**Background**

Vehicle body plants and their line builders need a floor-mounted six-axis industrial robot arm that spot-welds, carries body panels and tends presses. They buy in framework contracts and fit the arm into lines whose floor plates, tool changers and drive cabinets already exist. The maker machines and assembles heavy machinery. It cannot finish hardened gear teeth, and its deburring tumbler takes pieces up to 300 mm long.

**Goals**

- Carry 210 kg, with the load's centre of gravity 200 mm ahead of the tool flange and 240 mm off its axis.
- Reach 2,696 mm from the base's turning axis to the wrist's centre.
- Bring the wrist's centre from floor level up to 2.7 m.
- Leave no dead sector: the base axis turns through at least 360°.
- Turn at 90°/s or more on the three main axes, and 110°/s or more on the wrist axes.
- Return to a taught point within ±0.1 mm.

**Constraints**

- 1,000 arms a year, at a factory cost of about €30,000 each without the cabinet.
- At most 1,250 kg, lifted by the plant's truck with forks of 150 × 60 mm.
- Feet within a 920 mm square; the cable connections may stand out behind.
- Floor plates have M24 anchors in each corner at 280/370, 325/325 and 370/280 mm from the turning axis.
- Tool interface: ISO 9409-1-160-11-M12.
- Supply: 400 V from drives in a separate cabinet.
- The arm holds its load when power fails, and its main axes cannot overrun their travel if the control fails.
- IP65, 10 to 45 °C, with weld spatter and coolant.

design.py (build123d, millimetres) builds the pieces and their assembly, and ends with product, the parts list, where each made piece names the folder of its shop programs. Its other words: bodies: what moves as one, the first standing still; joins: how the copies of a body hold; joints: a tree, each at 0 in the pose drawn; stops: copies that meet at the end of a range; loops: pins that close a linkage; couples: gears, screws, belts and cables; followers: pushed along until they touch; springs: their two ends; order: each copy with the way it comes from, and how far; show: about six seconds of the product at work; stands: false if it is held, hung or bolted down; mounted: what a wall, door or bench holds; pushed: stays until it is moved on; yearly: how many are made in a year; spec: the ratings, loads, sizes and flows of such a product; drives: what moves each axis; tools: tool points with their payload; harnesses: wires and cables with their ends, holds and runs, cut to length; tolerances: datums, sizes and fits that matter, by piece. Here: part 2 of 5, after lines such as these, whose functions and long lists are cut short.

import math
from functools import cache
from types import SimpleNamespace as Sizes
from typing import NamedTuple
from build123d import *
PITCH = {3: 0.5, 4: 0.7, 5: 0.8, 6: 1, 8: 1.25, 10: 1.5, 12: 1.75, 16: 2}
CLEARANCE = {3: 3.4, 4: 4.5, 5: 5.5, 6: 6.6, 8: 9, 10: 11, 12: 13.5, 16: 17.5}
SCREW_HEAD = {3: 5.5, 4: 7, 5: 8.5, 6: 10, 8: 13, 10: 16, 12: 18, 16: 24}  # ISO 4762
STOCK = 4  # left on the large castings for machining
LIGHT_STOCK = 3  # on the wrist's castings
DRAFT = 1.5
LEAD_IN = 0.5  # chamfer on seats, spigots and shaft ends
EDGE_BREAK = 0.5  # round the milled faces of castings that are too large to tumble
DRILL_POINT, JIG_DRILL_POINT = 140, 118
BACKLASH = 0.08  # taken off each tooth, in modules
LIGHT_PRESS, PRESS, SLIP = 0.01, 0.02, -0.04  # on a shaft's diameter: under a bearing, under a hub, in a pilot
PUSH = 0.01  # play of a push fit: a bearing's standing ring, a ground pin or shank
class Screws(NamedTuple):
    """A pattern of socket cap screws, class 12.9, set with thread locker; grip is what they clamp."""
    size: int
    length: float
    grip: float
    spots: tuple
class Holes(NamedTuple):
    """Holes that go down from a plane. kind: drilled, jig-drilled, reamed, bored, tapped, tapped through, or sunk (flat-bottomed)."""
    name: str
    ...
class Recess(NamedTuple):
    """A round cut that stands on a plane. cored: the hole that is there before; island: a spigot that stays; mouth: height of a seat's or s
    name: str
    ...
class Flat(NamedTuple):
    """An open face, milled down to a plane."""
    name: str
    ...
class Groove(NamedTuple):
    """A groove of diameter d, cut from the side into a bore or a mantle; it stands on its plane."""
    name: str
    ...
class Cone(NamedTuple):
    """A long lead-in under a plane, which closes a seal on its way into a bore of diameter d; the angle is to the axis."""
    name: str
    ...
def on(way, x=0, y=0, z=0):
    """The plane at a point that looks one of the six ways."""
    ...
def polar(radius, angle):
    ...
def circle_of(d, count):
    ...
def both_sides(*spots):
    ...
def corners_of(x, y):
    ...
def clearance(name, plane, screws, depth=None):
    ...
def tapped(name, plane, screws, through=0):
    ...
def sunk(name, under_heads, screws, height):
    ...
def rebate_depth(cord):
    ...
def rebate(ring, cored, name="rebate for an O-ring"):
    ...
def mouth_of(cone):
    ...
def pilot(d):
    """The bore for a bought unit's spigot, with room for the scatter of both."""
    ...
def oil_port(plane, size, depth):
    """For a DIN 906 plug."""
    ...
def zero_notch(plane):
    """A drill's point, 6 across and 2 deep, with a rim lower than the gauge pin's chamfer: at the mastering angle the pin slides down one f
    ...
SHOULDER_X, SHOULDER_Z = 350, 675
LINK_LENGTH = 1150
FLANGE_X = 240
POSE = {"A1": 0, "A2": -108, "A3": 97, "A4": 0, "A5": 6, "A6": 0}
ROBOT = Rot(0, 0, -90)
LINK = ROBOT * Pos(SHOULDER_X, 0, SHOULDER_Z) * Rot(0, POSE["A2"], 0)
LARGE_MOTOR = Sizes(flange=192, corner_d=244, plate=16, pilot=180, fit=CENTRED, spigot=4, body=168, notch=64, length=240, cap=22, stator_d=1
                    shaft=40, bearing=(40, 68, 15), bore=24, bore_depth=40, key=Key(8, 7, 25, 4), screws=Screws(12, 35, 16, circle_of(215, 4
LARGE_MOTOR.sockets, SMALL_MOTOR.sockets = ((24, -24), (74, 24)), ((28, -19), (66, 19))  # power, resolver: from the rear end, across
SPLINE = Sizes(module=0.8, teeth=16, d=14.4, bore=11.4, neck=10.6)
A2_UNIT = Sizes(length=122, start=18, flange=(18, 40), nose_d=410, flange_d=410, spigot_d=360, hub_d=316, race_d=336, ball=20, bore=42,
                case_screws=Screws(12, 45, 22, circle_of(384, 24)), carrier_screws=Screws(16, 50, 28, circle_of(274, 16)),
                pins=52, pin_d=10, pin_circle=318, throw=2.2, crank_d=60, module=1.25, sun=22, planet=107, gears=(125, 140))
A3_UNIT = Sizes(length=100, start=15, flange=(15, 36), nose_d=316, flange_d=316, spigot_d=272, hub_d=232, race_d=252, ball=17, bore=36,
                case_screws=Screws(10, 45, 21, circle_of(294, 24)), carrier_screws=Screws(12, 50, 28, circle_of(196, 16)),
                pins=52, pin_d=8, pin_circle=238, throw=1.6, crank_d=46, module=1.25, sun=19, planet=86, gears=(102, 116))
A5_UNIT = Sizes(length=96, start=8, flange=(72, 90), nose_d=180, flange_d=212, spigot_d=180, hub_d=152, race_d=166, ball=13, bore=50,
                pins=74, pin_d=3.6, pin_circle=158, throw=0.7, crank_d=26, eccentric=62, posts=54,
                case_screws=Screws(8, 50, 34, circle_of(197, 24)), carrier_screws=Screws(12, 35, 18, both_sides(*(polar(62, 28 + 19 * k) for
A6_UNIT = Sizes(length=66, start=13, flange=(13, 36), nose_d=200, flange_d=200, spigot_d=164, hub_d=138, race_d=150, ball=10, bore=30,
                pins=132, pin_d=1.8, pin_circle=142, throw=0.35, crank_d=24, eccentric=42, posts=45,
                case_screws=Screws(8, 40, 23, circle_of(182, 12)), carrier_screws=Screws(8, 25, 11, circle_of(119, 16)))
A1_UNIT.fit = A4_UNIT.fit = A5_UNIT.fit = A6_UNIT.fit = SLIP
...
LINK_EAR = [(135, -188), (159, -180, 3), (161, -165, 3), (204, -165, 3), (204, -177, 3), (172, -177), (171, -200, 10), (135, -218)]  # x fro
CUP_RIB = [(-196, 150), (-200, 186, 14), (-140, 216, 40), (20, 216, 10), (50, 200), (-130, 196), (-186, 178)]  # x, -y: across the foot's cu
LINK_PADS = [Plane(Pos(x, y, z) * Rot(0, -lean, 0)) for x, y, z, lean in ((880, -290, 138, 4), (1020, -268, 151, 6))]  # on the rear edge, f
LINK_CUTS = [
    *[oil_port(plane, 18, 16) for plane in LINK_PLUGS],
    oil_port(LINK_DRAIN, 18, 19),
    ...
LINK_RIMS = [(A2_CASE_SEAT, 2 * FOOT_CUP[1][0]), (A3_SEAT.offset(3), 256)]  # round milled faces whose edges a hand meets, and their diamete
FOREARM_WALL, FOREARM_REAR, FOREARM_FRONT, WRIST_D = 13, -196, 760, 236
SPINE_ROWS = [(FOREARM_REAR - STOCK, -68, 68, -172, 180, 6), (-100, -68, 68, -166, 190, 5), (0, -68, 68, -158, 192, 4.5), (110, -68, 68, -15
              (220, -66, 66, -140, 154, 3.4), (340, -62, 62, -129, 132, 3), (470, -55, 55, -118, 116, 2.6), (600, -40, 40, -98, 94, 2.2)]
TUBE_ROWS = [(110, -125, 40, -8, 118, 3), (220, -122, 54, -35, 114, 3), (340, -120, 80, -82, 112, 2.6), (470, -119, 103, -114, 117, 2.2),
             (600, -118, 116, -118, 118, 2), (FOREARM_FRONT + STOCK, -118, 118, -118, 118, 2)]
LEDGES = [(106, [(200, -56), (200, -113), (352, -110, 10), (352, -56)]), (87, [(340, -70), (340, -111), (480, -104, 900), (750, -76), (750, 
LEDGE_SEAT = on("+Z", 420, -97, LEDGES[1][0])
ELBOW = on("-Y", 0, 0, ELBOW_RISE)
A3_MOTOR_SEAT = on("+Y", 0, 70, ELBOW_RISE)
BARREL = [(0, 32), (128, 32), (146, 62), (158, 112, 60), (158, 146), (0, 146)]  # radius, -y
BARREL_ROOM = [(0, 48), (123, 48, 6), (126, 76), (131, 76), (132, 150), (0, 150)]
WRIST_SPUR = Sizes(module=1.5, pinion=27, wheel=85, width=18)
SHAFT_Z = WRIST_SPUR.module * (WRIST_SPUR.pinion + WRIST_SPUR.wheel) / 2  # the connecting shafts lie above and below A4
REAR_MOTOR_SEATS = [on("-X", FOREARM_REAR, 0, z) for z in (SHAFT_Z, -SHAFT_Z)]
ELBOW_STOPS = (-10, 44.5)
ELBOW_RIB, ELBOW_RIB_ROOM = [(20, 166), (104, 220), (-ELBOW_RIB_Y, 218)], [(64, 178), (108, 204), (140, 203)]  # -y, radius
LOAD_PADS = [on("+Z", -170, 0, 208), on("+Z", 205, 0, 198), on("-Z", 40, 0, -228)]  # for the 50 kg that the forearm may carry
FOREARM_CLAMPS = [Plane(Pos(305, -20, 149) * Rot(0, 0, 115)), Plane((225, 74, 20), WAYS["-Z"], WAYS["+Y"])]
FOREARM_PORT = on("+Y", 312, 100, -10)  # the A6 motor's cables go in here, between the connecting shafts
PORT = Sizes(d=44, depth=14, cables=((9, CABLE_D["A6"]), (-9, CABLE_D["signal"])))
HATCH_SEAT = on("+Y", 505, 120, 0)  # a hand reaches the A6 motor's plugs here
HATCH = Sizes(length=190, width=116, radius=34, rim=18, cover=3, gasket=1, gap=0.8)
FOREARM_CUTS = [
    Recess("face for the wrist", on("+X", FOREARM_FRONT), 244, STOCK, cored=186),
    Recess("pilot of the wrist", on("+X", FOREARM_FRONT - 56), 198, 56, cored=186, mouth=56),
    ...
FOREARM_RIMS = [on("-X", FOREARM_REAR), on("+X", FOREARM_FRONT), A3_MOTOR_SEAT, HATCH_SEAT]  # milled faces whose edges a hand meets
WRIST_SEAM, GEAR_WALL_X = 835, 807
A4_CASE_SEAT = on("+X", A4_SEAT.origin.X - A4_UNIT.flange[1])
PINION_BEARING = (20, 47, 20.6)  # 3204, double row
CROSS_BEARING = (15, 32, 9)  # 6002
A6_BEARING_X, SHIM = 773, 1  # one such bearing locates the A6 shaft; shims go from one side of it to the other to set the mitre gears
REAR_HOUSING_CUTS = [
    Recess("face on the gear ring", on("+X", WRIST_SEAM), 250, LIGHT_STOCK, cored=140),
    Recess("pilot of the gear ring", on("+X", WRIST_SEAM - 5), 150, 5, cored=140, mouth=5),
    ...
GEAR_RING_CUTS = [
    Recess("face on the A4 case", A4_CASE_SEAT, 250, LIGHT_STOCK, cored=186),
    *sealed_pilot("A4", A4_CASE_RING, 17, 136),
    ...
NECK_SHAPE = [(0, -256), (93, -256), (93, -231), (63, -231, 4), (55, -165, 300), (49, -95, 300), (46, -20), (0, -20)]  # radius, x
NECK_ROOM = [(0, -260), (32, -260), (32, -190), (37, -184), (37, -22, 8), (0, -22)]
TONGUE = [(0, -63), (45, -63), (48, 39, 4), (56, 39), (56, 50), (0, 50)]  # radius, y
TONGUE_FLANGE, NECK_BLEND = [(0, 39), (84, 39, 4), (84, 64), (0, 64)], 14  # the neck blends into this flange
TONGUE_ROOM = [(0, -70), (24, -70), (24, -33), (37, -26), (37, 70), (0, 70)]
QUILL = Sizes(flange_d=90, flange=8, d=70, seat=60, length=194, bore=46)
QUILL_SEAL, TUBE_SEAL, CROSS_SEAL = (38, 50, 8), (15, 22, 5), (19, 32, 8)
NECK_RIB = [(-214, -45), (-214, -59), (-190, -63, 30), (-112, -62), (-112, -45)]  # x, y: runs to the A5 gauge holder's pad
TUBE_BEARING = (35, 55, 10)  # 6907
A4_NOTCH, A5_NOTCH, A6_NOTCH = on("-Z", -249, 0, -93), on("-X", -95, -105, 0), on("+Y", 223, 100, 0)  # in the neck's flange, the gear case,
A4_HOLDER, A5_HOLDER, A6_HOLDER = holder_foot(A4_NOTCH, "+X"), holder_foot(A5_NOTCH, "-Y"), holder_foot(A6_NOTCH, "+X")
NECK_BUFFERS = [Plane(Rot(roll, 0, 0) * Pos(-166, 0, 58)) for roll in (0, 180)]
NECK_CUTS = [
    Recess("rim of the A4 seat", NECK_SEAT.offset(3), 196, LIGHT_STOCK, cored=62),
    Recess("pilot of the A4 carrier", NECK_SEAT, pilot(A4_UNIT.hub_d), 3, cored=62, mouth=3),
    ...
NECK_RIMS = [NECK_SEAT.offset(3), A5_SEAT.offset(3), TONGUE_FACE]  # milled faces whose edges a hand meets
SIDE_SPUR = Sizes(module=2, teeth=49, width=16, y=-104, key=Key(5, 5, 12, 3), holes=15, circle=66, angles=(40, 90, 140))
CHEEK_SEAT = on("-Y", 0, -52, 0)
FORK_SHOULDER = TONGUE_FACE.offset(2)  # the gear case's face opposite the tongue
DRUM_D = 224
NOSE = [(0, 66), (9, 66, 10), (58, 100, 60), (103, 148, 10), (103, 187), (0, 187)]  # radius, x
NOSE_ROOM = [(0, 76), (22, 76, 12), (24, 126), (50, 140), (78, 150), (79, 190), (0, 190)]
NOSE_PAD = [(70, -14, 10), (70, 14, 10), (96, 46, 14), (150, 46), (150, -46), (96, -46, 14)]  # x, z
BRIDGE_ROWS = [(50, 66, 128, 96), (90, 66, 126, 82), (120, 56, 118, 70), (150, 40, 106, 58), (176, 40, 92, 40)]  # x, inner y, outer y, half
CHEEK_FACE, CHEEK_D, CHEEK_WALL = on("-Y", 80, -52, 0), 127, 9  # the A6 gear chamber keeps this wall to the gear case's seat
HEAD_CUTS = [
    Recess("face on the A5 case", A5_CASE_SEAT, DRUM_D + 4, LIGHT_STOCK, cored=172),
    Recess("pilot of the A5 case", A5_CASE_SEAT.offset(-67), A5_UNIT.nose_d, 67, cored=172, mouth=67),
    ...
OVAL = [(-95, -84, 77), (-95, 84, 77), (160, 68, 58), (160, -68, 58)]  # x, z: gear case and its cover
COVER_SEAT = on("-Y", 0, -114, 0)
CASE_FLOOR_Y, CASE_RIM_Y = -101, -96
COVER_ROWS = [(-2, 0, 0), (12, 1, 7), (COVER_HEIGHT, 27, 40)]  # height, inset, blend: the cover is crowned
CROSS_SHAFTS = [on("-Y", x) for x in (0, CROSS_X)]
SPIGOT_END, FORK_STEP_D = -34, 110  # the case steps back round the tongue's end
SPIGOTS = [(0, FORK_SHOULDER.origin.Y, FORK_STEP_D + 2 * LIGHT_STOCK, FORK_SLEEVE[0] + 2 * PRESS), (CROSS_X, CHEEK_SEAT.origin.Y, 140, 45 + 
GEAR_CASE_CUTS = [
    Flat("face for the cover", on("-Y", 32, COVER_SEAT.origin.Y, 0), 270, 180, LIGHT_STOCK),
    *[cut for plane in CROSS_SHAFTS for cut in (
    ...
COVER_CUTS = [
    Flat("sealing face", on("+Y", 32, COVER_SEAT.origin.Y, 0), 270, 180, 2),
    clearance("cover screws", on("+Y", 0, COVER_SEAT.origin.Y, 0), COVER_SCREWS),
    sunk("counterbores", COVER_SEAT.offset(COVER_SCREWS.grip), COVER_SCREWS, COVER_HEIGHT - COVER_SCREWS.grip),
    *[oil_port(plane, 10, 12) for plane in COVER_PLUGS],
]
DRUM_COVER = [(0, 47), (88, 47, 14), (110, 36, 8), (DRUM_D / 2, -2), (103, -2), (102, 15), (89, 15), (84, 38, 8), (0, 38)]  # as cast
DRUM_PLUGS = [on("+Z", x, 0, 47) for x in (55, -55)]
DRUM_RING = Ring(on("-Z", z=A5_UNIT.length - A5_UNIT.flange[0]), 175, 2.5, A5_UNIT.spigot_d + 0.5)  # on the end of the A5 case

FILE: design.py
DRUM_COVER_CUTS = [
    Recess("rim", on("-Z", z=0.5), DRUM_D + 8, LIGHT_STOCK, cored=200),
    Recess("seat on the A5 case", on("-Z", z=18), A5_UNIT.flange_d + 0.2, 17.5, cored=170, mouth=17.5),
    rebate(DRUM_RING, 170, "room for the A5 case and its O-ring")._replace(height=8),
    clearance("A5 case screws", on("-Z", z=18), A5_UNIT.case_screws, 16),
    sunk("counterbores", on("+Z", z=A5_UNIT.case_screws.grip), A5_UNIT.case_screws, 14),
    *[oil_port(plane, 10, 9) for plane in DRUM_PLUGS],
]
# ISO 9409-1-160-11-M12
TOOL_FLANGE = Sizes(steps=[(200, 23)], bores=[(pilot(A6_UNIT.hub_d), 3), (60, 12), (100, 8)], circle=160)
TOOL_FACE = on("+Z", z=23)
FLANGE_SEAT = on("+X", FLANGE_X - TOOL_FACE.origin.Z)
TOOL_FLANGE_CUTS = [
    sunk("counterbores", on("+Z", z=3 + A6_UNIT.carrier_screws.grip), A6_UNIT.carrier_screws, 9),
    clearance("carrier screws", on("+Z", z=3 + A6_UNIT.carrier_screws.grip), A6_UNIT.carrier_screws),
    Holes("tool threads", TOOL_FACE, 12, 23, tuple(polar(TOOL_FLANGE.circle / 2, 30 * k) for k in range(1, 12)), "tapped through", PITCH[12]),
    Holes("dowel hole", TOOL_FACE, 12, 12, ((TOOL_FLANGE.circle / 2, 0),), "reamed"),
    zero_notch(Plane(FLANGE_SEAT.location.inverse() * A6_NOTCH.location)),
]

# ---------------------------------------------------------------- shafts and gears
# steps: diameter and length, one after the other; keys: the key and the middle of its seat; teeth: module and count, on the last step; spline: its step
# The made gears run at 11 m/s at most. After the quench a pinion is straightened to 0.03, and its seats, on the long ones stem and tips too, are ground in one holding.
# A gear shop then power-hones the flanks on those seats, to grade 6 and a run-out of 0.02; the shop has no such machine, so its steps end with the stock on

HONING = 0.04  # left on each flank by the hob
SHANK = (LARGE_MOTOR.bore - PUSH, 38)


def main_pinion(steps, teeth, screw, sink=0):
    """Pushed into its motor's shaft, keyed, and drawn against its shoulder by a screw through its length, whose head is sunk so far."""
    length = sum(step[1] for step in (SHANK, *steps)) - sink
    return Sizes(steps=[SHANK, *steps], bores=[(CLEARANCE[8], length)] + [(SCREW_HEAD[8] + 1, sink)] * (sink > 0), keys=[(LARGE_MOTOR.key, 18)], teeth=teeth,
                 screw=Screws(8, screw, length, ((0, 0),)))


A1_PINION = main_pinion([(55, 20), (34, 23), (47.5, 29)], (CENTRE_GEAR.module, CENTRE_GEAR.pinion), 120, 10)
A2_PINION = main_pinion([(35, 20), (30, 106), (23, 20), (30, 20)], (A2_UNIT.module, A2_UNIT.sun), 200, 18)
A3_PINION = main_pinion([(35, 110), (20, 18), (26.25, 15)], (A3_UNIT.module, A3_UNIT.sun), 200)
ROTOR_THREAD = tapped("pinion screw", on("+Z", z=LARGE_MOTOR.spigot - LARGE_MOTOR.bore_depth), A1_PINION.screw)
PINION_STEM = [(9, 4), (SPLINE.d, 22), (SPLINE.neck, 13), (20, 29.7), (19, 1.3), (20 + LIGHT_PRESS, PINION_BEARING[2])]
A4_PINION = Sizes(steps=[*PINION_STEM, (26, 40.4), (43.5, 20)], spline=1, teeth=(WRIST_SPUR.module, WRIST_SPUR.pinion))
A5_PINION = Sizes(steps=[*PINION_STEM, (26, 6.4), (43.5, 20)], spline=1, teeth=(WRIST_SPUR.module, WRIST_SPUR.pinion))
# A connecting shaft is a tube with a stub and a coupling pressed and welded in. It floats on two greased splines, and the coupling's
# funnel finds the pinion from 7 off. It runs at 5070 rpm at most, and whirls at about 7400 on the pinion's overhung stem. The welded shaft goes out to be
# straightened to 0.05 and balanced to G6.3 on its splines, by drilling its collars; that step and its holes are left out
SHAFT_FLOAT = 1.5  # between the floor of the rotor's bore and the pinion's shoulder; the shaft stands midway
TUBE_SOCKET = (39.4, 12)
SHAFT_TUBE = Sizes(steps=[(42, 854)], bores=[(TUBE_SOCKET[0], 13), (39, 828), (TUBE_SOCKET[0], 13)])
SHAFT_ROOM = SHAFT_TUBE.steps[0][0] + 7
TUBE_END = [(SHAFT_TUBE.steps[0][0], 6), (TUBE_SOCKET[0] + PRESS, TUBE_SOCKET[1])]
MOTOR_STUB = Sizes(steps=[(SPLINE.d, 26), (SPLINE.neck, 11), (16, 9), *TUBE_END], spline=0)
COUPLING = Sizes(steps=[*TUBE_END[::-1], (26, 63)], bores=[(SPLINE.bore, 81)], funnel=(24, 8), cuts=[Holes("relief", on("-Z"), 16, 41)])
TUBE_SEAT = (TUBE_BEARING[0] + LIGHT_PRESS, TUBE_BEARING[2])
NEEDLE_BEARING = (15, 21, 12)  # HK1512
# The A5 wheel comes when the tube's far end is out of reach: it slides on by hand, with retaining compound, and a circlip keeps it
WHEEL_SEAT, WHEEL_GROOVE = 32 - 3 * PUSH, (30.3, 1.6)
A5_TUBE = Sizes(steps=[(32 + 2 * PRESS, 22), TUBE_SEAT, (39, 158), (QUILL_SEAL[0], 16), TUBE_SEAT, (33, 1.6), (34.9, 120.4), (WHEEL_SEAT, WRIST_SPUR.width), WHEEL_GROOVE, (WHEEL_SEAT, 3.4)],
                bores=[(NEEDLE_BEARING[1] - PRESS, NEEDLE_BEARING[2]), (17, 344), TUBE_SEAL[1:]], keys=[(LARGE_MITRE.key, 11), (LARGE_MITRE.key, 347)], start=34)
A6_D, A6_GROOVE = CROSS_BEARING[0] - PUSH, (14.3, 1.1)
A6_SHAFT = Sizes(steps=[(12 + PRESS, 17), (A6_D, 383.9), A6_GROOVE, (A6_D, CROSS_BEARING[2] + 2 * SHIM), A6_GROOVE, (A6_D, 9.9), (SPLINE.neck, 10), (SPLINE.d, 20)],
                 keys=[(SMALL_MITRE.key, 8.5)], spline=7, start=15)
CROSS_SHAFT = Sizes(steps=[(12 + PRESS, 17), (15 + LIGHT_PRESS, 13), (CROSS_SEAL[0], 41), (15 + LIGHT_PRESS, 18), (14 + PRESS, 16)],
                    keys=[(SMALL_MITRE.key, 8.5), (SIDE_SPUR.key, 97)], start=15)

# ---------------------------------------------------------------- counterbalance, along X from its rear pivot

REAR_EYE_AT = Vector(REAR_PIVOT.origin.X, BALANCE_Y, REAR_PIVOT.origin.Z)
ROD_EYE_AT = (ROBOT.inverse() * LINK * Pos(ROD_PIVOT.origin.X, BALANCE_Y, ROD_PIVOT.origin.Z)).position
EYE_SPAN = ROD_EYE_AT - REAR_EYE_AT
CYLINDER = ROBOT * Pos(REAR_EYE_AT) * Rot(0, -math.degrees(math.atan2(EYE_SPAN.Z, EYE_SPAN.X)), 0)
ROD = CYLINDER * Pos(EYE_SPAN.length, 0, 0)
# Upright, the oil stands at 176 bar and pulls with 25 kN. The full stroke of 214 drives 0.31 l into the accumulators: 219 bar and 6200 Nm once the gas has
# cooled, 254 bar after a fast stroke, 296 bar and 43 kN after one at 55 C. That is three quarters of the burst disc's 400 bar, which all of the oil side bears
CYLINDER_BORE, CYLINDER_D, ROD_D = 56, 72, 36
GLAND_D = 60  # the manifold's bore: the piston's seal passes the oil passages without touching them
REAR_EYE = Sizes(d=132, width=46, shank=64, reach=72, bearing=(45, 75, 40))
ROD_EYE = Sizes(d=86, width=36, shank=40, reach=82, bearing=(35, 62, 36))
BOTTOM = 14
MANIFOLD = Sizes(x=385, length=50, width=90, height=280, socket=10, passage=24, port_z=102, gauge_z=70)
TUBE_LENGTH = MANIFOLD.x + MANIFOLD.socket - REAR_EYE.reach - BOTTOM
GLAND_SCREWS = Screws(10, 30, 14, circle_of(82, 4))
PIVOT_CAP_SCREWS = Screws(10, 30, 13, both_sides((0, 10)))
ROD_THREAD = Sizes(d=24, pitch=2, length=30)
ROD_BODY = 340
PISTON_LENGTH = 54
MANIFOLD_SIDE, SIDE_PORTS = on("+Y", 0, MANIFOLD.width / 2, MANIFOLD.passage), ((MANIFOLD.gauge_z, 0), (-MANIFOLD.gauge_z, 0))
MANIFOLD_CUTS = [
    Recess("bore for the gland", on("+Z", z=-1), GLAND_D, MANIFOLD.length + 1, mouth=MANIFOLD.length + 1),
    Cone("lead-in for the gland's seal", on("+Z", z=MANIFOLD.length), GLAND_D, 2.5, 30),
    tapped("gland screws", on("+Z", z=MANIFOLD.length), GLAND_SCREWS),
    Recess("socket for the tube", on("-Z", z=MANIFOLD.socket), CYLINDER_D + 0.1, MANIFOLD.socket, cored=GLAND_D, mouth=MANIFOLD.socket),
    Holes("accumulator ports", on("-Z"), 18, 18, ((MANIFOLD.port_z, 0), (-MANIFOLD.port_z, 0)), "tapped", 1.5),
    *[cut for way, side in (("+X", 1), ("-X", -1)) for cut in (
        Holes("plug thread", on(way, side * MANIFOLD.height / 2, 0, MANIFOLD.passage), 18, 14, kind="tapped", pitch=1.5),
        Holes("oil passage", on(way, side * MANIFOLD.height / 2, 0, MANIFOLD.passage), 12, 116))],
    Holes("gauge and valve threads", MANIFOLD_SIDE, 12, 14, SIDE_PORTS, "tapped", 1.5),
    Holes("gauge and valve passages", MANIFOLD_SIDE, 5, 42, SIDE_PORTS),
]

# ---------------------------------------------------------------- sketches and features


def outline(corners):
    """A sketch through corners (x, y) or (x, y, fillet radius)."""
    area = sum(a[0] * b[1] - b[0] * a[1] for a, b in zip(corners, [*corners[1:], corners[0]]))
    with BuildSketch() as sketch:
        Polygon(*[c[:2] for c in (corners if area > 0 else corners[::-1])], align=None)
        for x, y, radius in (c for c in corners if len(c) == 3):
            fillet(sketch.vertices().sort_by_distance((x, y, 0))[0], radius)
    return sketch.sketch


def rectangle(length, width, radius, x=0, y=0):
    return [(x + a * length / 2, y + b * width / 2, radius) for a, b in ((-1, -1), (1, -1), (1, 1), (-1, 1))]


def prism(corners, plane, height, taper=0):
    """An outline on a plane, extruded."""
    with BuildPart() as part:
        extrude(plane * outline(corners), amount=abs(height), dir=plane.z_dir * math.copysign(1, height), taper=taper)
    return part.part


def turned(corners, plane=Plane.XY):
    """An outline of (radius, height), revolved about a plane's normal."""
    with BuildPart() as part:
        revolve(plane.location * Rot(0, 0, 37) * Plane.XZ.location * outline(corners), axis=Axis(plane.origin, plane.z_dir))
    return part.part


def drum(d, low, high, plane=Plane.XY, bore=0):
    return turned([(bore / 2, low), (d / 2, low), (d / 2, high), (bore / 2, high)], plane)


def hoop(corners):
    """A section for a loft through corners (x, y, z, blend): each corner is rounded off over its blend."""
    sides = []
    for here, there in zip(corners, [*corners[1:], corners[0]]):
        start, run = Vector(here[:3]), Vector(there[:3]) - Vector(here[:3])
        share = min(1 / run.length, 0.9 / max(here[3] + there[3], 1))
        sides.append((start + run * here[3] * share, start + run * (1 - there[3] * share)))
    edges = []
    for k, corner in enumerate(corners):
        if corner[3]:
            edges.append(Edge.make_bezier(sides[k - 1][1], corner[:3], sides[k][0]))
        edges.append(Edge.make_line(*sides[k]))
    return Wire(edges)


def even(rows, count):
    """Rows at even steps, on curves that pass through the given ones and never overshoot them."""
    steps = [math.hypot(b[0] - a[0], max(abs(v - u) for u, v in zip(a[1:], b[1:]))) for a, b in zip(rows, rows[1:])]
    rates = [[(v - u) / h for u, v in zip(a, b)] for a, b, h in zip(rows, rows[1:], steps)]
    slopes = [rates[0], *([2 * p * q / (p + q) if p * q > 0 else 0 for p, q in zip(a, b)] for a, b in zip(rates, rates[1:])), rates[-1]]
    out = []
    for i in range(count):
        s, k = i * sum(steps) / (count - 1), 0
        while k < len(steps) - 1 and s > steps[k]:
            s, k = s - steps[k], k + 1
        t, h = s / steps[k], steps[k]
        out.append([(1 + 2 * t) * (1 - t) ** 2 * a + t * (1 - t) ** 2 * h * p + t * t * (3 - 2 * t) * b + t * t * (t - 1) * h * q
                    for a, b, p, q in zip(rows[k], rows[k + 1], slopes[k], slopes[k + 1])])
    return out


def lofted(section, rows, count, *more):
    return Solid.make_loft([section(*row, *more) for row in even(rows, count)])


def drilling(holes):
    """Diameter and full depth of the drill that goes first."""
    if holes.kind.startswith("tapped"):
        return round(holes.d - holes.pitch, 2), holes.depth + 3 * holes.pitch
    return (holes.d - 0.3, holes.depth + 2) if holes.kind == "reamed" else (holes.d, holes.depth)


def point_of(d, angle=DRILL_POINT):
    return d / 2 / math.tan(math.radians(angle / 2))


def removed_by(cut):
    """The solids that a machined feature takes away."""
    if isinstance(cut, Flat):
        return [prism(rectangle(cut.length, cut.width, 1), cut.plane, cut.height + 1)]
    if isinstance(cut, Groove):
        return [drum(cut.d, 0, cut.width, cut.plane) if cut.d > cut.bore else drum(cut.bore + 10, 0, cut.width, cut.plane, cut.d)]
    r = cut.d / 2
    if isinstance(cut, Cone):
        return [turned([(0, -cut.depth), (r, -cut.depth), (mouth_of(cut) / 2, 0), (0, 0)], cut.plane)]
    if isinstance(cut, Recess):
        if cut.island:
            core = cut.island / 2
            wall = [(core, 0), (r, 0), (r, cut.height + 1), (core - LEAD_IN, cut.height + 1), (core - LEAD_IN, cut.mouth), (core, cut.mouth - LEAD_IN)]
        elif cut.mouth:
            wall = [(0, 0), (r, 0), (r, cut.mouth - LEAD_IN), (r + 2 * LEAD_IN, cut.mouth + LEAD_IN), (0, cut.mouth + LEAD_IN)]
        else:
            wall = [(0, 0), (r, 0), (r, cut.height + 0.5), (0, cut.height + 0.5)]
        return [turned(wall, cut.plane)]
    d, depth = drilling(cut)
    wall = [(0, 0.5), (r, 0.5), (r, -cut.depth)]
    if cut.kind == "tapped through":
        wall[-1] = (r, -cut.depth - 2 * cut.pitch)
    if d < cut.d:
        wall += [(d / 2, wall[-1][1]), (d / 2, -depth)]
    angle = {"sunk": 180, "bored": 180, "jig-drilled": JIG_DRILL_POINT}.get(cut.kind, DRILL_POINT)
    hole = turned([*wall, (0, -depth - point_of(d, angle))])
    return [cut.plane.location * Pos(x, y) * hole for x, y in cut.spots]


def machine(*cuts):
    """Cuts machined features into the part that is being built."""
    if cuts:
        add([solid for cut in cuts for solid in removed_by(cut)], mode=Mode.SUBTRACT)


def rims(piece, plane):
    """The outlines of a piece's faces that lie in a plane."""
    return [face.outer_wire() for face in piece.faces().filter_by(GeomType.PLANE)
            if face.normal_at().dot(plane.z_dir) > 0.9999 and abs(plane.to_local_coords(face.center()).Z) < 0.01]


def break_edges(piece, planes):
    """Chamfers those outlines on the part that is being built."""
    chamfer([edge for plane in planes for rim in rims(piece, plane) for edge in rim.edges()], EDGE_BREAK)


def rim_bevel(piece, plane):
    """The ring that such a chamfer takes off a free-form outline."""
    rim = rims(piece, plane)[0]
    middle = rim.center(CenterOf.MASS)

    def section(height, outward):
        points = []
        for along in [(k + 1) / 64 % 1 for k in range(64)]:
            point, across = rim @ along, (rim % along).cross(plane.z_dir)
            points.append(point + plane.z_dir * height + across * outward * math.copysign(1, across.dot(point - middle)))
        return Wire([Edge.make_spline(points, periodic=True, parameters=list(range(65)))])

    stays = Solid.make_loft([section(height, -height - EDGE_BREAK) for height in (-2, 1)], ruled=True)
    return drum(rim.length, -1.5, 0.5, Plane(middle, z_dir=plane.z_dir)) - stays


def round_bevel(plane, d):
    """The ring that such a chamfer takes off a round face."""
    r = d / 2
    return turned([(r - 2 * EDGE_BREAK, EDGE_BREAK), (r + EDGE_BREAK, -2 * EDGE_BREAK), (r + EDGE_BREAK, EDGE_BREAK)], plane)


def square_bevel(plane, side, radius):
    """The ring that such a chamfer takes off a square face with rounded corners."""
    with BuildPart() as stays:
        for height in (-2, 1):
            inset = height + EDGE_BREAK
            with BuildSketch(plane.offset(height)):
                add(outline(rectangle(side - 2 * inset, side - 2 * inset, radius - inset)))
        loft(ruled=True)
    return prism(rectangle(side + 2, side + 2, radius + 1), plane.offset(-1), 1.5) - stays.part


def stepped(steps, inside=False):
    """The corners (radius, z) of a stepped shaft or bore, with a lead-in on each outer edge but those of circlip grooves."""
    corners, z, sign = [], 0, -1 if inside else 1
    for k, (d, length) in enumerate(steps):
        for end, way, other in ((z, 1, k - 1), (z + length, -1, k + 1)):
            free = not 0 <= other < len(steps) or (sign * (d - steps[other][0]) > 3 * LEAD_IN and steps[other][1] > 2)
            corners += [(d / 2 - sign * LEAD_IN, end), (d / 2, end + way * LEAD_IN)][::way] if free else [(d / 2, end)]
        z += length
    return corners


def length_of(steps):
    return sum(length for _, length in steps)


def diameter_at(steps, z):
    return next(d for k, (d, _) in enumerate(steps) if length_of(steps[:k + 1]) > z)


def flank(module, teeth, radius):
    """Half the angle, in degrees, that an involute tooth of 20 degrees fills at a radius."""
    base = module * teeth / 2 * math.cos(math.radians(20))
    at_pitch, here = math.radians(20), math.acos(min(base / radius, 1))
    return math.degrees((math.pi / 2 - BACKLASH) / teeth + math.tan(at_pitch) - at_pitch - math.tan(here) + here)


@cache
def toothed(module, teeth):
    """The face of a spur gear, with a tooth on +X."""
    root, tip = module * (teeth / 2 - 1.25), module * (teeth / 2 + 1)
    start, edges = max(root, module * teeth / 2 * math.cos(math.radians(20))), []
    for k in range(teeth):
        middle = 360 * k / teeth
        up, down = ([polar(r, middle + side * flank(module, teeth, r)) for r in (root, start, 0.55 * start + 0.45 * tip, tip)] for side in (-1, 1))
        following = polar(root, middle + 360 / teeth - flank(module, teeth, root))
        arcs = (up[1:], (up[3], polar(tip, middle), down[3]), down[1:], (down[0], polar(root, middle + 180 / teeth), following))
        edges += [Edge.make_three_point_arc(*arc) for arc in arcs] + [Edge.make_line(*side[:2]) for side in (up, down) if start > root]
    return Face(Wire(edges))


def spline_corners():
    """The outline of a splined bore."""
    radii, play = (SPLINE.bore / 2 - 0.1, 6, 6.4, 6.8, 7.35), math.degrees(1.2 * BACKLASH / SPLINE.teeth)
    return [polar(r, 360 * k / SPLINE.teeth + side * (flank(SPLINE.module, SPLINE.teeth, r) + play)) for k in range(SPLINE.teeth) for side in (-1, 1) for r in radii[::-side]]


def toothings(sizes):
    """Step, module and count of a shaft's teeth and spline."""
    return ([(len(sizes.steps) - 1, *sizes.teeth)] if hasattr(sizes, "teeth") else []) + ([(sizes.spline, SPLINE.module, SPLINE.teeth)] if hasattr(sizes, "spline") else [])


def key_seat(key, d, z):
    with BuildPart() as seat:
        with BuildSketch(on("+X", d / 2 - key.depth, 0, z)):
            SlotOverall(key.length, key.width)
        extrude(amount=key.height)
    return seat.part


def keyway_top(key, bore):
    return bore / 2 - key.depth + key.height + 0.3


def keyway(key, bore, low, high):
    top = keyway_top(key, bore)
    return prism([(0, -key.width / 2), (top, -key.width / 2), (top, key.width / 2), (0, key.width / 2)], on("+Z", z=low), high - low)


def shaft(sizes):
    """A turned piece along Z with its bores, key seats and teeth."""
    length = length_of(sizes.steps)
    inside = stepped(sizes.bores, True) if hasattr(sizes, "bores") else [(0, 0), (0, length)]
    with BuildPart() as part:
        add(turned(stepped(sizes.steps) + inside[::-1]))
        for key, z in getattr(sizes, "keys", []):
            add(key_seat(key, round(diameter_at(sizes.steps, z)), z), mode=Mode.SUBTRACT)
        for k, module, teeth in toothings(sizes):
            d, width = sizes.steps[k]
            with BuildSketch(on("+Z", z=length_of(sizes.steps[:k]))):
                Circle(d)
                add(toothed(module, teeth), mode=Mode.SUBTRACT)
            extrude(amount=width, mode=Mode.SUBTRACT)
        if hasattr(sizes, "keyway"):
            add(keyway(sizes.keyway, sizes.bores[0][0], 0, length), mode=Mode.SUBTRACT)
        machine(*getattr(sizes, "cuts", []))
    return part.part


def folded(sizes):
    """Sheet metal: one side follows the path (x, z), the other lies a thickness to its left; bends have an inner radius of 1.5 thicknesses."""
    path, t = [Vector(p) for p in sizes.path], sizes.sheet
    lefts = [(b - a).normalized().rotate(Axis.Z, 90) for a, b in zip(path, path[1:])]
    near, far = [tuple(path[0])[:2]], [tuple(path[0] + lefts[0] * t)[:2]]
    for corner, before, after in zip(path[1:], lefts, lefts[1:]):
        to_left = before.cross(after).Z > 0
        near.append((corner.X, corner.Y, (1.5 + to_left) * t))
        far.append((*tuple(corner + (before + after) * t / (1 + before.dot(after)))[:2], (2.5 - to_left) * t))
    with BuildPart() as part:
        add(prism([*near, tuple(path[-1])[:2], tuple(path[-1] + lefts[-1] * t)[:2], *far[::-1]], on("-Y", 0, sizes.width / 2, 0), sizes.width))
        for window in getattr(sizes, "windows", []):
            add(prism(window, on("+Z", z=-t), 3 * t), mode=Mode.SUBTRACT)
        machine(*sizes.cuts)
    return part.part


def plate(sizes):
    """A flat piece with its windows and holes."""
    with BuildPart() as part:
        with BuildSketch():
            add(outline(sizes.corners))
            for window in getattr(sizes, "windows", []):
                add(outline(window), mode=Mode.SUBTRACT)
        extrude(amount=sizes.thickness)
        machine(*sizes.cuts)
    return part.part


# ---------------------------------------------------------------- castings: the outer skin, the raw casting, the machined piece


def base_body(inset=0):
    """The base's flared body, or the room so far inside it."""
    sections = []
    for k, (z, fall, reach, x, y) in enumerate(BASE_ROWS):
        z, reach, x, y = z - inset * (1 if k else 1.5), reach - inset * (0.8 if k else 0.4), x - inset * (0.7 if k else 0.3), y - inset
        bow = 2 * reach - x - 14
        corners = [(bow, 0, 900), (x, y, 55), (-x, y, 55), (-bow, 0, 900), (-x, -y, 55), (x, -y, 55)]
        sections.append(hoop([(u, v, z - fall * u, blend) for u, v, blend in corners]))
    return Solid.make_loft(sections, ruled=True)


def tower(inset=0, top=TOWER_TOP + STOCK, front=TOWER_FRONT):
    """The block at the base's rear, which carries connector box and trailing stop."""
    sections = []
    for z, taper in ((SKIRT_Z - inset, 0), (top, top / 50)):
        back = PANEL.origin.X + (z - PANEL.origin.Z) * PANEL.x_dir.X / PANEL.x_dir.Z + inset
        half = TOWER_HALF + 6 - taper - inset
        sections.append(hoop([(back, -half, z, 8), (front - taper, -half, z, 8), (front - taper, half, z, 8), (back, half, z, 8)]))
    return Solid.make_loft(sections, ruled=True)


def drain_boss():
    return prism(rectangle(30, 34, 3, BASE_PLUG.origin.X - 15, DRAIN.y), on("+Z", z=188), 36, 1)


@cache
def base_skin():
    with BuildPart() as part:
        add(base_body())
        with BuildSketch(on("+Z", z=SKIRT_Z)):  # the skirt between the feet
            Ellipse(384, 560)
            Rectangle(2 * BASE_HALF, 560, mode=Mode.INTERSECT)
        with BuildSketch(on("+Z", z=FOOT_HEIGHT - 3)):
            Ellipse(382, 558)
            Rectangle(2 * BASE_HALF, 556, mode=Mode.INTERSECT)
        loft()
        for x, y in corners_of(1, 1):
            foot = [(x * c[0], y * c[1], *c[2:]) for c in FOOT]
            add([prism(foot, on("+Z", z=SKIRT_Z), height - SKIRT_Z, 2) for height in (FOOT_HEIGHT, -STOCK)])
        add(turned([(0, 185), (211, 185), (208, BASE_TOP + 3 + STOCK), (0, BASE_TOP + 3 + STOCK)]))
        add(tower(front=TOWER_FRONT + 6))
        add(prism(rectangle(190, 2 * TOWER_HALF, 8, -265), on("+Z", z=SKIRT_Z + 2), BASE_TOP - SKIRT_Z - 1, DRAFT))
        trough = STOP.width + 4, STOP.length + 2 * (STOP.travel + TROUGH.play)
        add(prism(rectangle(trough[0] + 2 * TROUGH.wall + 8, 2 * TOWER_HALF - 12, 8, STOP.x - 4), on("+Z", z=BASE_TOP), TROUGH.top - BASE_TOP, DRAFT))
        add(prism(rectangle(*trough, 4, STOP.x), on("+Z", z=TROUGH.top), -TROUGH.depth, 2), mode=Mode.SUBTRACT)
        add(drain_boss())
    return part.part


@cache
def base_casting():
    with BuildPart() as room:
        add(base_body(BASE_WALL))
        add(tower(24, 200, -190))
        add(drum(392, BASE_TOP - 33, 300), mode=Mode.SUBTRACT)
        add(turned(HAUNCH, ROOF_UNDERSIDE), mode=Mode.SUBTRACT)
        add(prism([(200, -62), (200, 62), (345, 154), (345, -154)], on("+Z", z=NICHE_Z - BASE_WALL), 200), mode=Mode.SUBTRACT)
        add(prism(rectangle(36, 600, 8), BASE_CLAMP, -INNER_CLAMP_SCREWS.grip), mode=Mode.SUBTRACT)  # bridge for the cable clamp
    with BuildPart() as part:
        add(base_skin())
        add(room.part, mode=Mode.SUBTRACT)
        add(turned([(0, 180), (90, 180), (70, 200), (70, 240), (0, 240)]), mode=Mode.SUBTRACT)
        add([prism(TUNNEL, on(way).offset(-BASE_HALF), 2 * BASE_HALF) for way in ("+X", "-X")], mode=Mode.SUBTRACT)
        add(prism(NICHE, on("+Z", z=NICHE_Z), 140), mode=Mode.SUBTRACT)
        add([drain_boss(), prism(BASE_LUG, on("-Y", 0, LUG_WIDTH / 2, 0), LUG_WIDTH)])
        add(prism(rectangle(*BASE_WINDOW, 20), PANEL.offset(5), -40), mode=Mode.SUBTRACT)
    return part.part


def make_base():
    with BuildPart() as part:
        add(base_casting())
        machine(*BASE_CUTS)
        break_edges(part.part, BASE_RIMS)
    return part.part


def column_section(x, right, left_below, left_above, bottom, top):
    """Bottom and top fall away from the parting in the middle plane."""
    fall = math.tan(math.radians(1.5 * DRAFT))
    return hoop([(x, right, bottom - right * fall, 22), (x, 0, bottom, 0), (x, left_below, bottom + left_below * fall, 24),
                 (x, left_above, top - left_above * fall, 16), (x, 0, top, 0), (x, right, top + right * fall, 16)])


@cache
def column_skin():
    with BuildPart() as part:
        add(lofted(column_section, COLUMN_ROWS, 40))
        add(turned(TURRET))
        add(turned([(0, -60), (54, -60), (46, STOCK), (0, STOCK)], REAR_PIVOT))
    return part.part

@cache
def column_casting():
    with BuildPart() as part:
        add(column_skin())
        add(prism(OPEN_SIDE, on("-Y", 0, CHEEK_Y, 0), 320), mode=Mode.SUBTRACT)
        add(prism(WELL, on("+Z", z=DECK_Z - 8), 500) & prism(WELL_FLOOR, on("-Y", 0, 300, 0), 500), mode=Mode.SUBTRACT)
        add(prism(BOWL, on("-Y", 0, A2_MOTOR_SEAT.origin.Y + STOCK, 0), -220, -2), mode=Mode.SUBTRACT)
        add(prism(rectangle(110, 90, 30), CABLE_PORT, 60), mode=Mode.SUBTRACT)
        add(prism(BALANCE_RELIEF, on("-X", 130), 330), mode=Mode.SUBTRACT)
        add([drum(340, 0, 7.5, A2_SEAT), drum(188, DECK_Z - 5, DECK_Z + 9)])
        add(prism(rectangle(A1_MOTOR_PAD[0], *A1_MOTOR_PAD), A1_MOTOR_SEAT.offset(STOCK), -30))
        add(prism(REAR_STOP.side, on("-X", REAR_STOP.x), REAR_STOP.width))
        add([prism(rectangle(CLAMP.length, CLAMP.width, 6), TUB_CLAMP, -20), prism(rectangle(58, 32, 6, 15), BRACKET_SEAT, -18)])
        add(prism(rectangle(RDC.length - 20, 40, 6), RDC_SEAT, -10))
        add([prism(COLUMN_LUG, on("-X", SHOULDER_X + COLUMN_LUG_WIDTH / 2), COLUMN_LUG_WIDTH), drum(COLUMN_LUG_WIDTH, -17, 0, SHOULDER_PAD)])
        add([turned([(0, -30), (14, -30), (14, 0, 2), (0, 0)], plane) for plane in (*TAIL_PADS, KEEPER_SEAT)])
        add(turned(GEAR_CHAMBER), mode=Mode.SUBTRACT)
        add(prism(SUMP_PLAN, on("+Z", z=COLUMN_Z), 120) & prism(SUMP_SIDE, on("-Y", 0, 300, 0), 500), mode=Mode.SUBTRACT)
        add(prism(SUMP_POCKET, on("-Y", 0, 150, 0), 116), mode=Mode.SUBTRACT)
        add(drum(60, -84, 10, A1_MOTOR_SEAT), mode=Mode.SUBTRACT)
        add(turned([(0, -40), (82, -40), (81, -22), (21, -22), (21, 9), (41, 9), (42, -2), (119, -2), (120, 10), (0, 10)], A2_SEAT), mode=Mode.SUBTRACT)
        add(drum(32, -85, 10, REAR_PIVOT), mode=Mode.SUBTRACT)
    return part.part


def make_column():
    with BuildPart() as part:
        add(column_casting())
        machine(*COLUMN_CUTS)
        add([*[round_bevel(*rim) for rim in COLUMN_RIMS], square_bevel(A1_MOTOR_SEAT, *A1_MOTOR_PAD)], mode=Mode.SUBTRACT)
    return part.part


def link_section(x, outer, inner, front_y, front, rear_y, rear, wall=0):
    """A hexagon with blended corners; outer and inner face fall away from the parting."""
    outer, inner, front, rear = outer + wall, inner - 1.15 * wall, front - 1.1 * wall, rear - 1.1 * wall
    fall = math.tan(math.radians(DRAFT)) * front
    return hoop([(x, outer, 0, 0), (x, outer + fall, 0.64 * rear, 0.13 * front), (x, rear_y, rear, 0.18 * front), (x, inner - fall, 0.8 * front, 0.2 * front),
                 (x, inner, 0, 0), (x, inner - fall, -0.8 * front, 0.2 * front), (x, front_y, -front, 0.18 * front), (x, outer + fall, -0.64 * front, 0.13 * front)])


def link_room(wall=LINK_WALL):
    return lofted(link_section, LINK_ROWS[:12], 24, wall)


def link_flute(wall=0):
    """The long hollow in the outer face."""
    with BuildPart() as part:
        for x, y, half in FLUTE_ROWS:
            with BuildSketch(on("+X", x, y, 0)):
                Ellipse(half + wall, FLUTE_DEPTH + wall)
        loft()
    return part.part


@cache
def link_skin():
    with BuildPart() as part:
        add(lofted(link_section, LINK_ROWS, 44))
        add(prism(LINK_MOUTH, on("-Y"), 450), mode=Mode.SUBTRACT)
        add(turned(FOOT_CUP, on("-Y")))
    return part.part


@cache
def link_casting():
    with BuildPart() as room:
        add(link_room())
        add(prism(LINK_EYE, on("-Y", 0, -208, 0), 240))
        add(prism(rectangle(160, 122, 44, 38, 15), ROD_PIVOT.offset(14), -190), mode=Mode.SUBTRACT)  # solid round the rod pin and behind its slot
        add(prism(rectangle(170, 290, 30), on("+Y", LINK_LENGTH - ELBOW_STOP_RADIUS - 10, -180, 0), -30), mode=Mode.SUBTRACT)  # pad under the A3 lug
        add(link_flute(LINK_WALL), mode=Mode.SUBTRACT)  # the wall follows the flute
    with BuildPart() as part:
        add(lofted(link_section, LINK_ROWS, 44))
        add(room.part, mode=Mode.SUBTRACT)
        add(prism(LINK_MOUTH, on("-Y"), 450), mode=Mode.SUBTRACT)
        add(link_flute(), mode=Mode.SUBTRACT)
        add(turned(FOOT_CUP, on("-Y")))
        add(prism(ROD_SLOT, on("-Y", 0, BALANCE_Y + ROD_SLOT_WIDTH / 2, 0), ROD_SLOT_WIDTH), mode=Mode.SUBTRACT)
        for plane in FOOT_BUFFERS:  # lugs behind the A2 buffers
            add(prism([(-40, 0), (21, 0), (21, -26, 20), (-52, -96)], Plane(plane.location * on("-Y", 0, FOOT_LUG_WIDTH / 2, 0).location), FOOT_LUG_WIDTH))
        add(prism(CUP_RIB, on("-Z", z=9), 18))
        add(turned(FOOT_ROOM, on("-Y")), mode=Mode.SUBTRACT)
        add(turned([(72, -30), (128, -30), (128, 3 + STOCK), (80, 3 + STOCK), (72, -12)], A3_SEAT))
        add([drum(110, -40, 10, A3_SEAT), drum(26, -70, 60, ROD_PIVOT)], mode=Mode.SUBTRACT)
        add(prism(rectangle(48, 48, 8), on("+Y", LINK_LENGTH - ELBOW_STOP_RADIUS, -192, 0), 86, 2))  # lug between the A3 buffers
        for plane, way in zip(LINK_CLAMPS, (-1, 1)):  # pads through the outer wall, which carry the hose clamps
            add(prism([(-20 * way, -66, 6), (-20 * way, 66, 6), (10 * way, 62, 20), (32 * way, 0, 80), (10 * way, -62, 20)], plane, -INNER_CLAMP_SCREWS.grip))
        add(prism(LINK_EAR, on("+Z", LINK_LENGTH, 0, -LUG_WIDTH / 2), LUG_WIDTH))
        add([prism(rectangle(54, 24, 5), plane, -18) for plane in LINK_PADS])
    return part.part


def make_link_arm():
    with BuildPart() as part:
        add(link_casting())
        machine(*LINK_CUTS)
        add([round_bevel(*rim) for rim in LINK_RIMS], mode=Mode.SUBTRACT)
    return part.part


def forearm_section(x, right, left, bottom, top, fullness, wall=0):
    points = []
    for k in range(32):
        u, v = polar(1, 360 * k / 32)
        r = (abs(u) ** fullness + abs(v) ** fullness) ** (-1 / fullness)
        points.append(Vector(x, (right + left) / 2 + ((left - right) / 2 - wall) * r * u, (bottom + top) / 2 + ((top - bottom) / 2 - wall) * r * v))
    return Wire([Edge.make_spline(points, periodic=True, parameters=list(range(33)))])


@cache
def forearm_body(wall=0):
    """A tall spine that sinks into a round tube, which swells toward the elbow on the right."""
    return lofted(forearm_section, SPINE_ROWS, 12, wall) + lofted(forearm_section, TUBE_ROWS, 12, wall)


def elbow_rib(rows, inner, low, high):
    """The rib that carries both A3 buffers, between two angles."""
    middle = (low + high) / 2
    with BuildPart() as part:
        for depth, reach in rows:
            with BuildSketch(ELBOW.offset(depth)):
                add(outline([polar(inner, low), (*polar(reach, low), 5), (*polar(1.08 * reach, middle), 2 * (reach - inner) + 20), (*polar(reach, high), 5), polar(inner, high), polar(inner, middle)]))
        loft(ruled=True)
    return part.part


def ledge(top, plan):
    """Its top falls away from the parting by the draft."""
    return prism(plan, Plane(Pos(0, LEDGE_SEAT.origin.Y, top) * Rot(DRAFT, 0, 0) * Pos(0, -LEDGE_SEAT.origin.Y, 0)), 30 - top)


def hatch_outline(inset=0):
    return rectangle(HATCH.length - 2 * inset, HATCH.width - 2 * inset, HATCH.radius - inset)


@cache
def forearm_skin():
    with BuildPart() as part:
        add(forearm_body())
        add([ledge(*sizes) for sizes in LEDGES])
        add(turned(BARREL, ELBOW))
        add(elbow_rib(ELBOW_RIB, 140, *ELBOW_STOPS))
        add(prism(rectangle(204, 204, 48), A3_MOTOR_SEAT.offset(-32), 32 + STOCK, 3))
        for plane in LOAD_PADS:
            with BuildSketch(plane):
                Ellipse(22, 56)
            extrude(amount=-100)
        add(turned([(0, -44), (35, -44), (31, 0, 2), (0, 0)], FOREARM_PORT))
        add(prism(hatch_outline(), HATCH_SEAT.offset(STOCK), -56, -3))
        add([prism(rectangle(CLAMP.length + 2, CLAMP.width + 2, 10), plane, -height, -8) for plane, height in zip(FOREARM_CLAMPS, (50, 18))])
    return part.part


@cache
def forearm_casting():
    with BuildPart() as room:
        add(forearm_body(FOREARM_WALL))
        add([drum(SHAFT_ROOM, 330, 720, on("+X", z=z)) for z in (SHAFT_Z, -SHAFT_Z)])  # room for the connecting shafts
        add(turned([(0, FOREARM_REAR + 28), (300, FOREARM_REAR + 28), (300, 640), (110, 696), (94, 716), (94, 780), (0, 780)], on("+X")), mode=Mode.INTERSECT)
        add(turned([(0, 20), (30, 20), (38, 32), (134, 32, 8), (144, 76), (150, 150), (0, 150)], ELBOW), mode=Mode.SUBTRACT)
        add([drum(34, -34, 0, Plane(A3_MOTOR_SEAT.location * Pos(x, y))) for x, y in LARGE_MOTOR.screws.spots], mode=Mode.SUBTRACT)
    with BuildPart() as part:
        add(forearm_skin())
        add(room.part, mode=Mode.SUBTRACT)
        add(turned(BARREL_ROOM, ELBOW), mode=Mode.SUBTRACT)
        add(elbow_rib(ELBOW_RIB_ROOM, 166, ELBOW_STOPS[0] + 8, ELBOW_STOPS[1] - 8), mode=Mode.SUBTRACT)
        add([drum(38, 16, 60, ELBOW), drum(48, 26, 60, ELBOW), prism(hatch_outline(HATCH.rim), HATCH_SEAT.offset(10), -70)], mode=Mode.SUBTRACT)
        add(drum(92, -40, 10, A3_MOTOR_SEAT), mode=Mode.SUBTRACT)
        add([turned([(0, -40), (31, -40), (31, -14), (44, -14), (45, 10), (0, 10)], plane) for plane in REAR_MOTOR_SEATS], mode=Mode.SUBTRACT)
        add(drum(PORT.d - 2 * STOCK, -55, 5, FOREARM_PORT), mode=Mode.SUBTRACT)
    return part.part


def make_forearm():
    with BuildPart() as part:
        add(forearm_casting())
        machine(*FOREARM_CUTS)
        add(rim_bevel(part.part, FOREARM_RIMS[0]), mode=Mode.SUBTRACT)
        break_edges(part.part, FOREARM_RIMS[1:])
    return part.part


def rear_housing_casting():
    rear, front, r = FOREARM_FRONT - LIGHT_STOCK, WRIST_SEAM + LIGHT_STOCK, WRIST_D / 2
    return turned([(0, rear - 5), (101, rear - 5), (102, rear), (r - 0.8, rear), (r + 0.8, front), (72, front), (71, GEAR_WALL_X, 3),
                   (54, GEAR_WALL_X, 3), (50, 776, 6), (27, 776, 4), (26, 788, 2), (0, 788)], on("+X"))


def make_wrist_rear_housing():
    with BuildPart() as part:
        add(rear_housing_casting())
        machine(*REAR_HOUSING_CUTS)
    return part.part


def gear_ring_casting():
    rear, front, r = WRIST_SEAM - LIGHT_STOCK, A4_CASE_SEAT.origin.X + LIGHT_STOCK, WRIST_D / 2
    return turned([(68, rear - 4), (77, rear - 4), (78, rear), (r - 0.5, rear), (r + 0.5, front), (94.5, front), (94, front - 17), (69, front - 17)], on("+X"))


def make_wrist_gear_ring():
    with BuildPart() as part:
        add(gear_ring_casting())
        machine(*GEAR_RING_CUTS)
    return part.part


@cache
def neck_skin():
    with BuildPart() as part:
        add(turned(NECK_SHAPE, on("+X")))
        add(turned(TONGUE_FLANGE, on("+Y")))
        fillet(part.edges(Select.NEW).filter_by(GeomType.LINE, reverse=True), NECK_BLEND)
        add(turned(TONGUE, on("+Y")))
        add([turned([(0, -12), (16, -12), (13, 0), (0, 0)], plane) for plane in NECK_BUFFERS])
        add([prism(NECK_RIB, Plane.XY, half, 2 * DRAFT) for half in (7, -7)])
    return part.part


@cache
def neck_casting():
    with BuildPart() as part:
        add(neck_skin())
        add(prism(rectangle(CARTRIDGE.stud + 4, HOLDER.width + 4, 4), A5_HOLDER.offset(LIGHT_STOCK), -28))
        add(turned(NECK_ROOM, on("+X")), mode=Mode.SUBTRACT)
        add(turned(TONGUE_ROOM, on("+Y")), mode=Mode.SUBTRACT)
    return part.part


def make_wrist_neck():
    with BuildPart() as part:
        add(neck_casting())
        machine(*NECK_CUTS)
        break_edges(part.part, NECK_RIMS)
    return part.part


def bridge_section(x, inner, outer, half):
    fall = math.tan(math.radians(2 * DRAFT)) * half
    return hoop([(x, inner, 0, 0), (x, inner + fall, half, 8), (x, outer - fall, half, 26), (x, outer, 0, 0), (x, outer - fall, -half, 26), (x, inner + fall, -half, 8)])


@cache
def head_skin():
    with BuildPart() as part:
        add(turned(NOSE, on("+X")))
        add(turned([(0, 64), (DRUM_D / 2, 64, 6), (DRUM_D / 2, 133), (0, 133)], on("+Y")))
        add(lofted(bridge_section, BRIDGE_ROWS, 8))
        add(prism(NOSE_PAD, CHEEK_SEAT.offset(LIGHT_STOCK), -48))
    return part.part


@cache
def head_casting():
    with BuildPart() as room:
        add(turned(NOSE_ROOM, on("+X")))
        add(turned([(0, -CHEEK_WALL), (CHEEK_D / 2 + CHEEK_WALL, -CHEEK_WALL, 6), (CHEEK_D / 2 + CHEEK_WALL, 50), (0, 50)], CHEEK_FACE), mode=Mode.SUBTRACT)
    with BuildPart() as part:
        add(head_skin())
        add(prism(rectangle(28, HOLDER.width + 4, 4, -6), A6_HOLDER.offset(LIGHT_STOCK), -26))
        add(drum(174, 63, 140, on("+Y")), mode=Mode.SUBTRACT)
        add(room.part, mode=Mode.SUBTRACT)
        add(prism(rectangle(200, 144, 60, 63), on("-Y", 0, CASE_RIM_Y + 2, 0), 20), mode=Mode.SUBTRACT)  # the gear case's rim lies over the ring here
    return part.part


def make_swivel_head():
    with BuildPart() as part:
        add(head_casting())
        machine(*HEAD_CUTS)
    return part.part


GEAR_ROOM = [(-62, -60, 56), (-62, 60, 56), (152, 53, 51), (152, -53, 51)]  # x, z: round the two side gears


@cache
def gear_case_casting():
    with BuildPart() as part:
        add(prism(OVAL, COVER_SEAT.offset(LIGHT_STOCK), COVER_SEAT.origin.Y - LIGHT_STOCK - CASE_RIM_Y, DRAFT))
        with BuildSketch(on("-Y", 0, CASE_RIM_Y, 0)):
            add(outline([(-84, -74, 66), (-84, 74, 66), (139, 54, 48), (139, -54, 48)]))
        with BuildSketch(CHEEK_SEAT.offset(-LIGHT_STOCK)):
            add(outline([(-38, -34, 32), (-38, 34, 32), (138, 45, 34), (138, -45, 34)]))
        loft()
        add(turned([(0, -LIGHT_STOCK), (FORK_STEP_D / 2, -LIGHT_STOCK, 3), (FORK_STEP_D / 2 + 1, -20), (0, -20)], FORK_SHOULDER), mode=Mode.SUBTRACT)
        add([turned([(0, 31), (25, 31), (26, -foot - 2), (0, -foot - 2)], plane) for plane, (_, foot, _, _) in zip(CROSS_SHAFTS, SPIGOTS)])
        add(prism(GEAR_ROOM, on("-Y", 0, CASE_FLOOR_Y, 0), 20, -2), mode=Mode.SUBTRACT)
        add(prism(rectangle(50, 76, 12, 49), on("-Y", 0, CASE_FLOOR_Y - 1, 0), -28, 10), mode=Mode.SUBTRACT)
        add([turned([(0, 44), (10, 44), (12, 102), (0, 102)], plane) for plane in CROSS_SHAFTS], mode=Mode.SUBTRACT)
    return part.part


def make_a6_gear_case():
    with BuildPart() as part:
        add(gear_case_casting())
        machine(*GEAR_CASE_CUTS)
    return part.part


@cache
def oval_cover_casting():
    with BuildPart() as part:
        for height, inset, _ in COVER_ROWS:
            with BuildSketch(COVER_SEAT.offset(height)):
                add(outline([(x - math.copysign(inset, x), z - math.copysign(inset, z), radius - inset) for x, z, radius in OVAL]))
        loft(ruled=True)
        for height, _, blend in COVER_ROWS[1:]:
            y = COVER_SEAT.offset(height).origin.Y
            fillet(part.edges().filter_by_position(Axis.Y, y - 0.01, y + 0.01), blend)
        add(prism(GEAR_ROOM, COVER_SEAT.offset(-2), 10, 4), mode=Mode.SUBTRACT)
    return part.part


def make_oval_cover():
    with BuildPart() as part:
        add(oval_cover_casting())
        machine(*COVER_CUTS)
    return part.part


def make_drum_cover():
    with BuildPart() as part:
        add(turned(DRUM_COVER))
        machine(*DRUM_COVER_CUTS)
    return part.part


# ---------------------------------------------------------------- turned pieces


def spur_wheel(module, teeth, width, bore, key):
    return Sizes(steps=[(module * (teeth + 2), width)], bores=[(bore, width)], teeth=(module, teeth), keyway=key)


A4_WHEEL = spur_wheel(WRIST_SPUR.module, WRIST_SPUR.wheel, WRIST_SPUR.width, 50, LARGE_MITRE.key)
A5_WHEEL = spur_wheel(WRIST_SPUR.module, WRIST_SPUR.wheel, WRIST_SPUR.width, 32, LARGE_MITRE.key)
SIDE_GEAR = spur_wheel(SIDE_SPUR.module, SIDE_SPUR.teeth, SIDE_SPUR.width, 14, SIDE_SPUR.key)
SIDE_GEAR.cuts = [Holes("for a driver or a puller", on("+Z", z=SIDE_SPUR.width), SIDE_SPUR.holes, SIDE_SPUR.width,
                        tuple(polar(SIDE_SPUR.circle / 2, POSE["A5"] + side * angle) for angle in SIDE_SPUR.angles for side in (1, -1)))]
QUILL_SEAT = (TUBE_BEARING[1] + PUSH, TUBE_BEARING[2])
QUILL_BODY = Sizes(steps=[(QUILL.flange_d, QUILL.flange), (QUILL.d + SLIP, QUILL.seat - QUILL.flange), (QUILL.d - 2, QUILL.length - QUILL.seat)],
                   bores=[QUILL_SEAT, (QUILL_SEAL[1], QUILL_SEAL[2] + 2), (QUILL.bore, QUILL.length - 2 * TUBE_BEARING[2] - QUILL_SEAL[2] - 2), QUILL_SEAT])
GUARD_REBATE = (GUARD_RING.bore - 2, rebate_depth(GUARD_RING.cord))
GUARD_TUBE = Sizes(steps=[(GUARD.flange_d - 0.2, GUARD.flange - GUARD_REBATE[1]), GUARD_REBATE, (GUARD.d, GUARD.length - GUARD.flange)], bores=[(GUARD.bore, GUARD.length)])
TOOL_FLANGE.cuts = TOOL_FLANGE_CUTS
# The mastering probe pushes a cartridge's pin onto the next link and reads its drop into the notch
GAUGE = Sizes(steps=[(CARTRIDGE.thread, CARTRIDGE.stud - 2.5), (8.4, 2.5), (25.4, CARTRIDGE.height), (18.4, 2.5), (PROBE_THREAD.d, PROBE_THREAD.length)],
              bores=[(4, 10), (6.5, 10), (8, 12)])
GAUGE_CLIP = Sizes(groove=3.2, d=7.3, thickness=0.6)  # DIN 6799
GAUGE_PIN = Sizes(steps=[(2, 1.8), (4 + SLIP, 1.5), (GAUGE_CLIP.groove, 0.7), (4 + SLIP, GAUGE.bores[0][1] + GAUGE_SPRING.fitted), (7.8, 3)])
CYLINDER_BOTTOM = Sizes(steps=[(80, BOTTOM), (CYLINDER_BORE + SLIP, 8)])
BREATHER = on("+X", CYLINDER_D / 2, 0, 16)  # behind the piston
CYLINDER_TUBE = Sizes(steps=[(CYLINDER_D, TUBE_LENGTH)], bores=[(CYLINDER_BORE, TUBE_LENGTH)],
                      cuts=[Holes("breather", BREATHER, 5, (CYLINDER_D - CYLINDER_BORE) / 2 + 1, kind="tapped through", pitch=PITCH[5]),
                            Cone("lead-in for the piston's seal", on("+Z", z=TUBE_LENGTH), CYLINDER_BORE, 4.5, 15)])
ROD_END = [(ROD_THREAD.d, ROD_THREAD.length - 4), (21, 4)]
PISTON_ROD = Sizes(steps=[*ROD_END, (ROD_D + SLIP, ROD_BODY), *ROD_END[::-1]])
SEAL_GROOVE, GLAND_GROOVE, GUIDE_GROOVE, ROD_BUSH, WIPER = (CYLINDER_BORE - 8, 6), (GLAND_D - 8, 6), (53, 10), (ROD_D + 4, 20), (ROD_D + 10, 7)
ROD_SEAL_GROOVE = Groove("groove for the rod seal", on("+Z", z=3), ROD_D + 0.2, ROD_D + 8, 6.3)  # ISO 5597, closed at both ends
# The piston rides on two guide rings; its thread is blind, so that no oil passes along it. Both of the rod's threads are set with thread locker.
LAND = (CYLINDER_BORE - 0.4, 7)
PISTON = Sizes(steps=[LAND, GUIDE_GROOVE, LAND, SEAL_GROOVE, LAND, GUIDE_GROOVE, LAND],
               cuts=[Holes("thread for the rod", on("+Z", z=PISTON_LENGTH), ROD_THREAD.d, ROD_THREAD.length + 3, kind="tapped", pitch=ROD_THREAD.pitch)])
GLAND = Sizes(steps=[(GLAND_D + SLIP, 4), GLAND_GROOVE, (GLAND_D + SLIP, 6), (100, GLAND_SCREWS.grip), (56, 11)], bores=[(ROD_SEAL_GROOVE.bore, 14), ROD_BUSH, WIPER],
              cuts=[ROD_SEAL_GROOVE, clearance("gland screws", on("+Z", z=16 + GLAND_SCREWS.grip), GLAND_SCREWS)])
# The pivot pin's thin end passes freely through the rear eye's bearing; its shoulder stops on the column, and the keeper screw holds it there
PIVOT_PIN = Sizes(steps=[(PIVOT_BORE.d - 2 * PUSH, PIVOT_BORE.depth - 2), (REAR_EYE.bearing[0] - PUSH, 53.1)])
PIVOT_PIN.cuts = [tapped("cap screws", on("+Z", z=length_of(PIVOT_PIN.steps)), PIVOT_CAP_SCREWS),
                  tapped("keeper screw", on("-X", -PIVOT_BORE.d / 2, 0, PIVOT_PIN.steps[0][1] - PIVOT_BORE.keeper), KEEPER_SCREW)]
PIVOT_SPACER = Sizes(steps=[(53, 13)], bores=[(REAR_EYE.bearing[0] + 0.2, 13)])
PIVOT_CAP = Sizes(steps=[(PIVOT_SPACER.steps[0][0], 5), (108, 8)], cuts=[clearance("cap screws", on("+Z", z=PIVOT_CAP_SCREWS.grip), PIVOT_CAP_SCREWS)])
# The rod pin's shoulder and a spacer locate the rod eye's bearing
ROD_PIN = Sizes(steps=[(ROD_PIN_BORES[1][0] - 2 * PUSH, 77), (ROD_PIN_BORES[0][0] - 2 * PUSH, 63), (74, ROD_PIN_SCREWS.grip)])
ROD_PIN_HEAD = on("+Z", z=length_of(ROD_PIN.steps))
ROD_PIN.cuts = [clearance("screws", ROD_PIN_HEAD, ROD_PIN_SCREWS), Holes("thread for a puller", ROD_PIN_HEAD, 12, 20, kind="tapped", pitch=PITCH[12])]
ROD_SPACER = Sizes(steps=[(ROD_PIN_BORES[0][0] - 0.1, 7.9)], bores=[(ROD_PIN_BORES[1][0] + 0.2, 7.9)])


def make_a1_pinion():
    return shaft(A1_PINION)


def make_a2_pinion():
    return shaft(A2_PINION)


def make_a3_pinion():
    return shaft(A3_PINION)


def make_a4_pinion():
    return shaft(A4_PINION)


def make_a5_pinion():
    return shaft(A5_PINION)


def make_a4_wheel():
    return shaft(A4_WHEEL)


def make_a5_wheel():
    return shaft(A5_WHEEL)


def make_connecting_shaft():
    return shaft(SHAFT_TUBE)
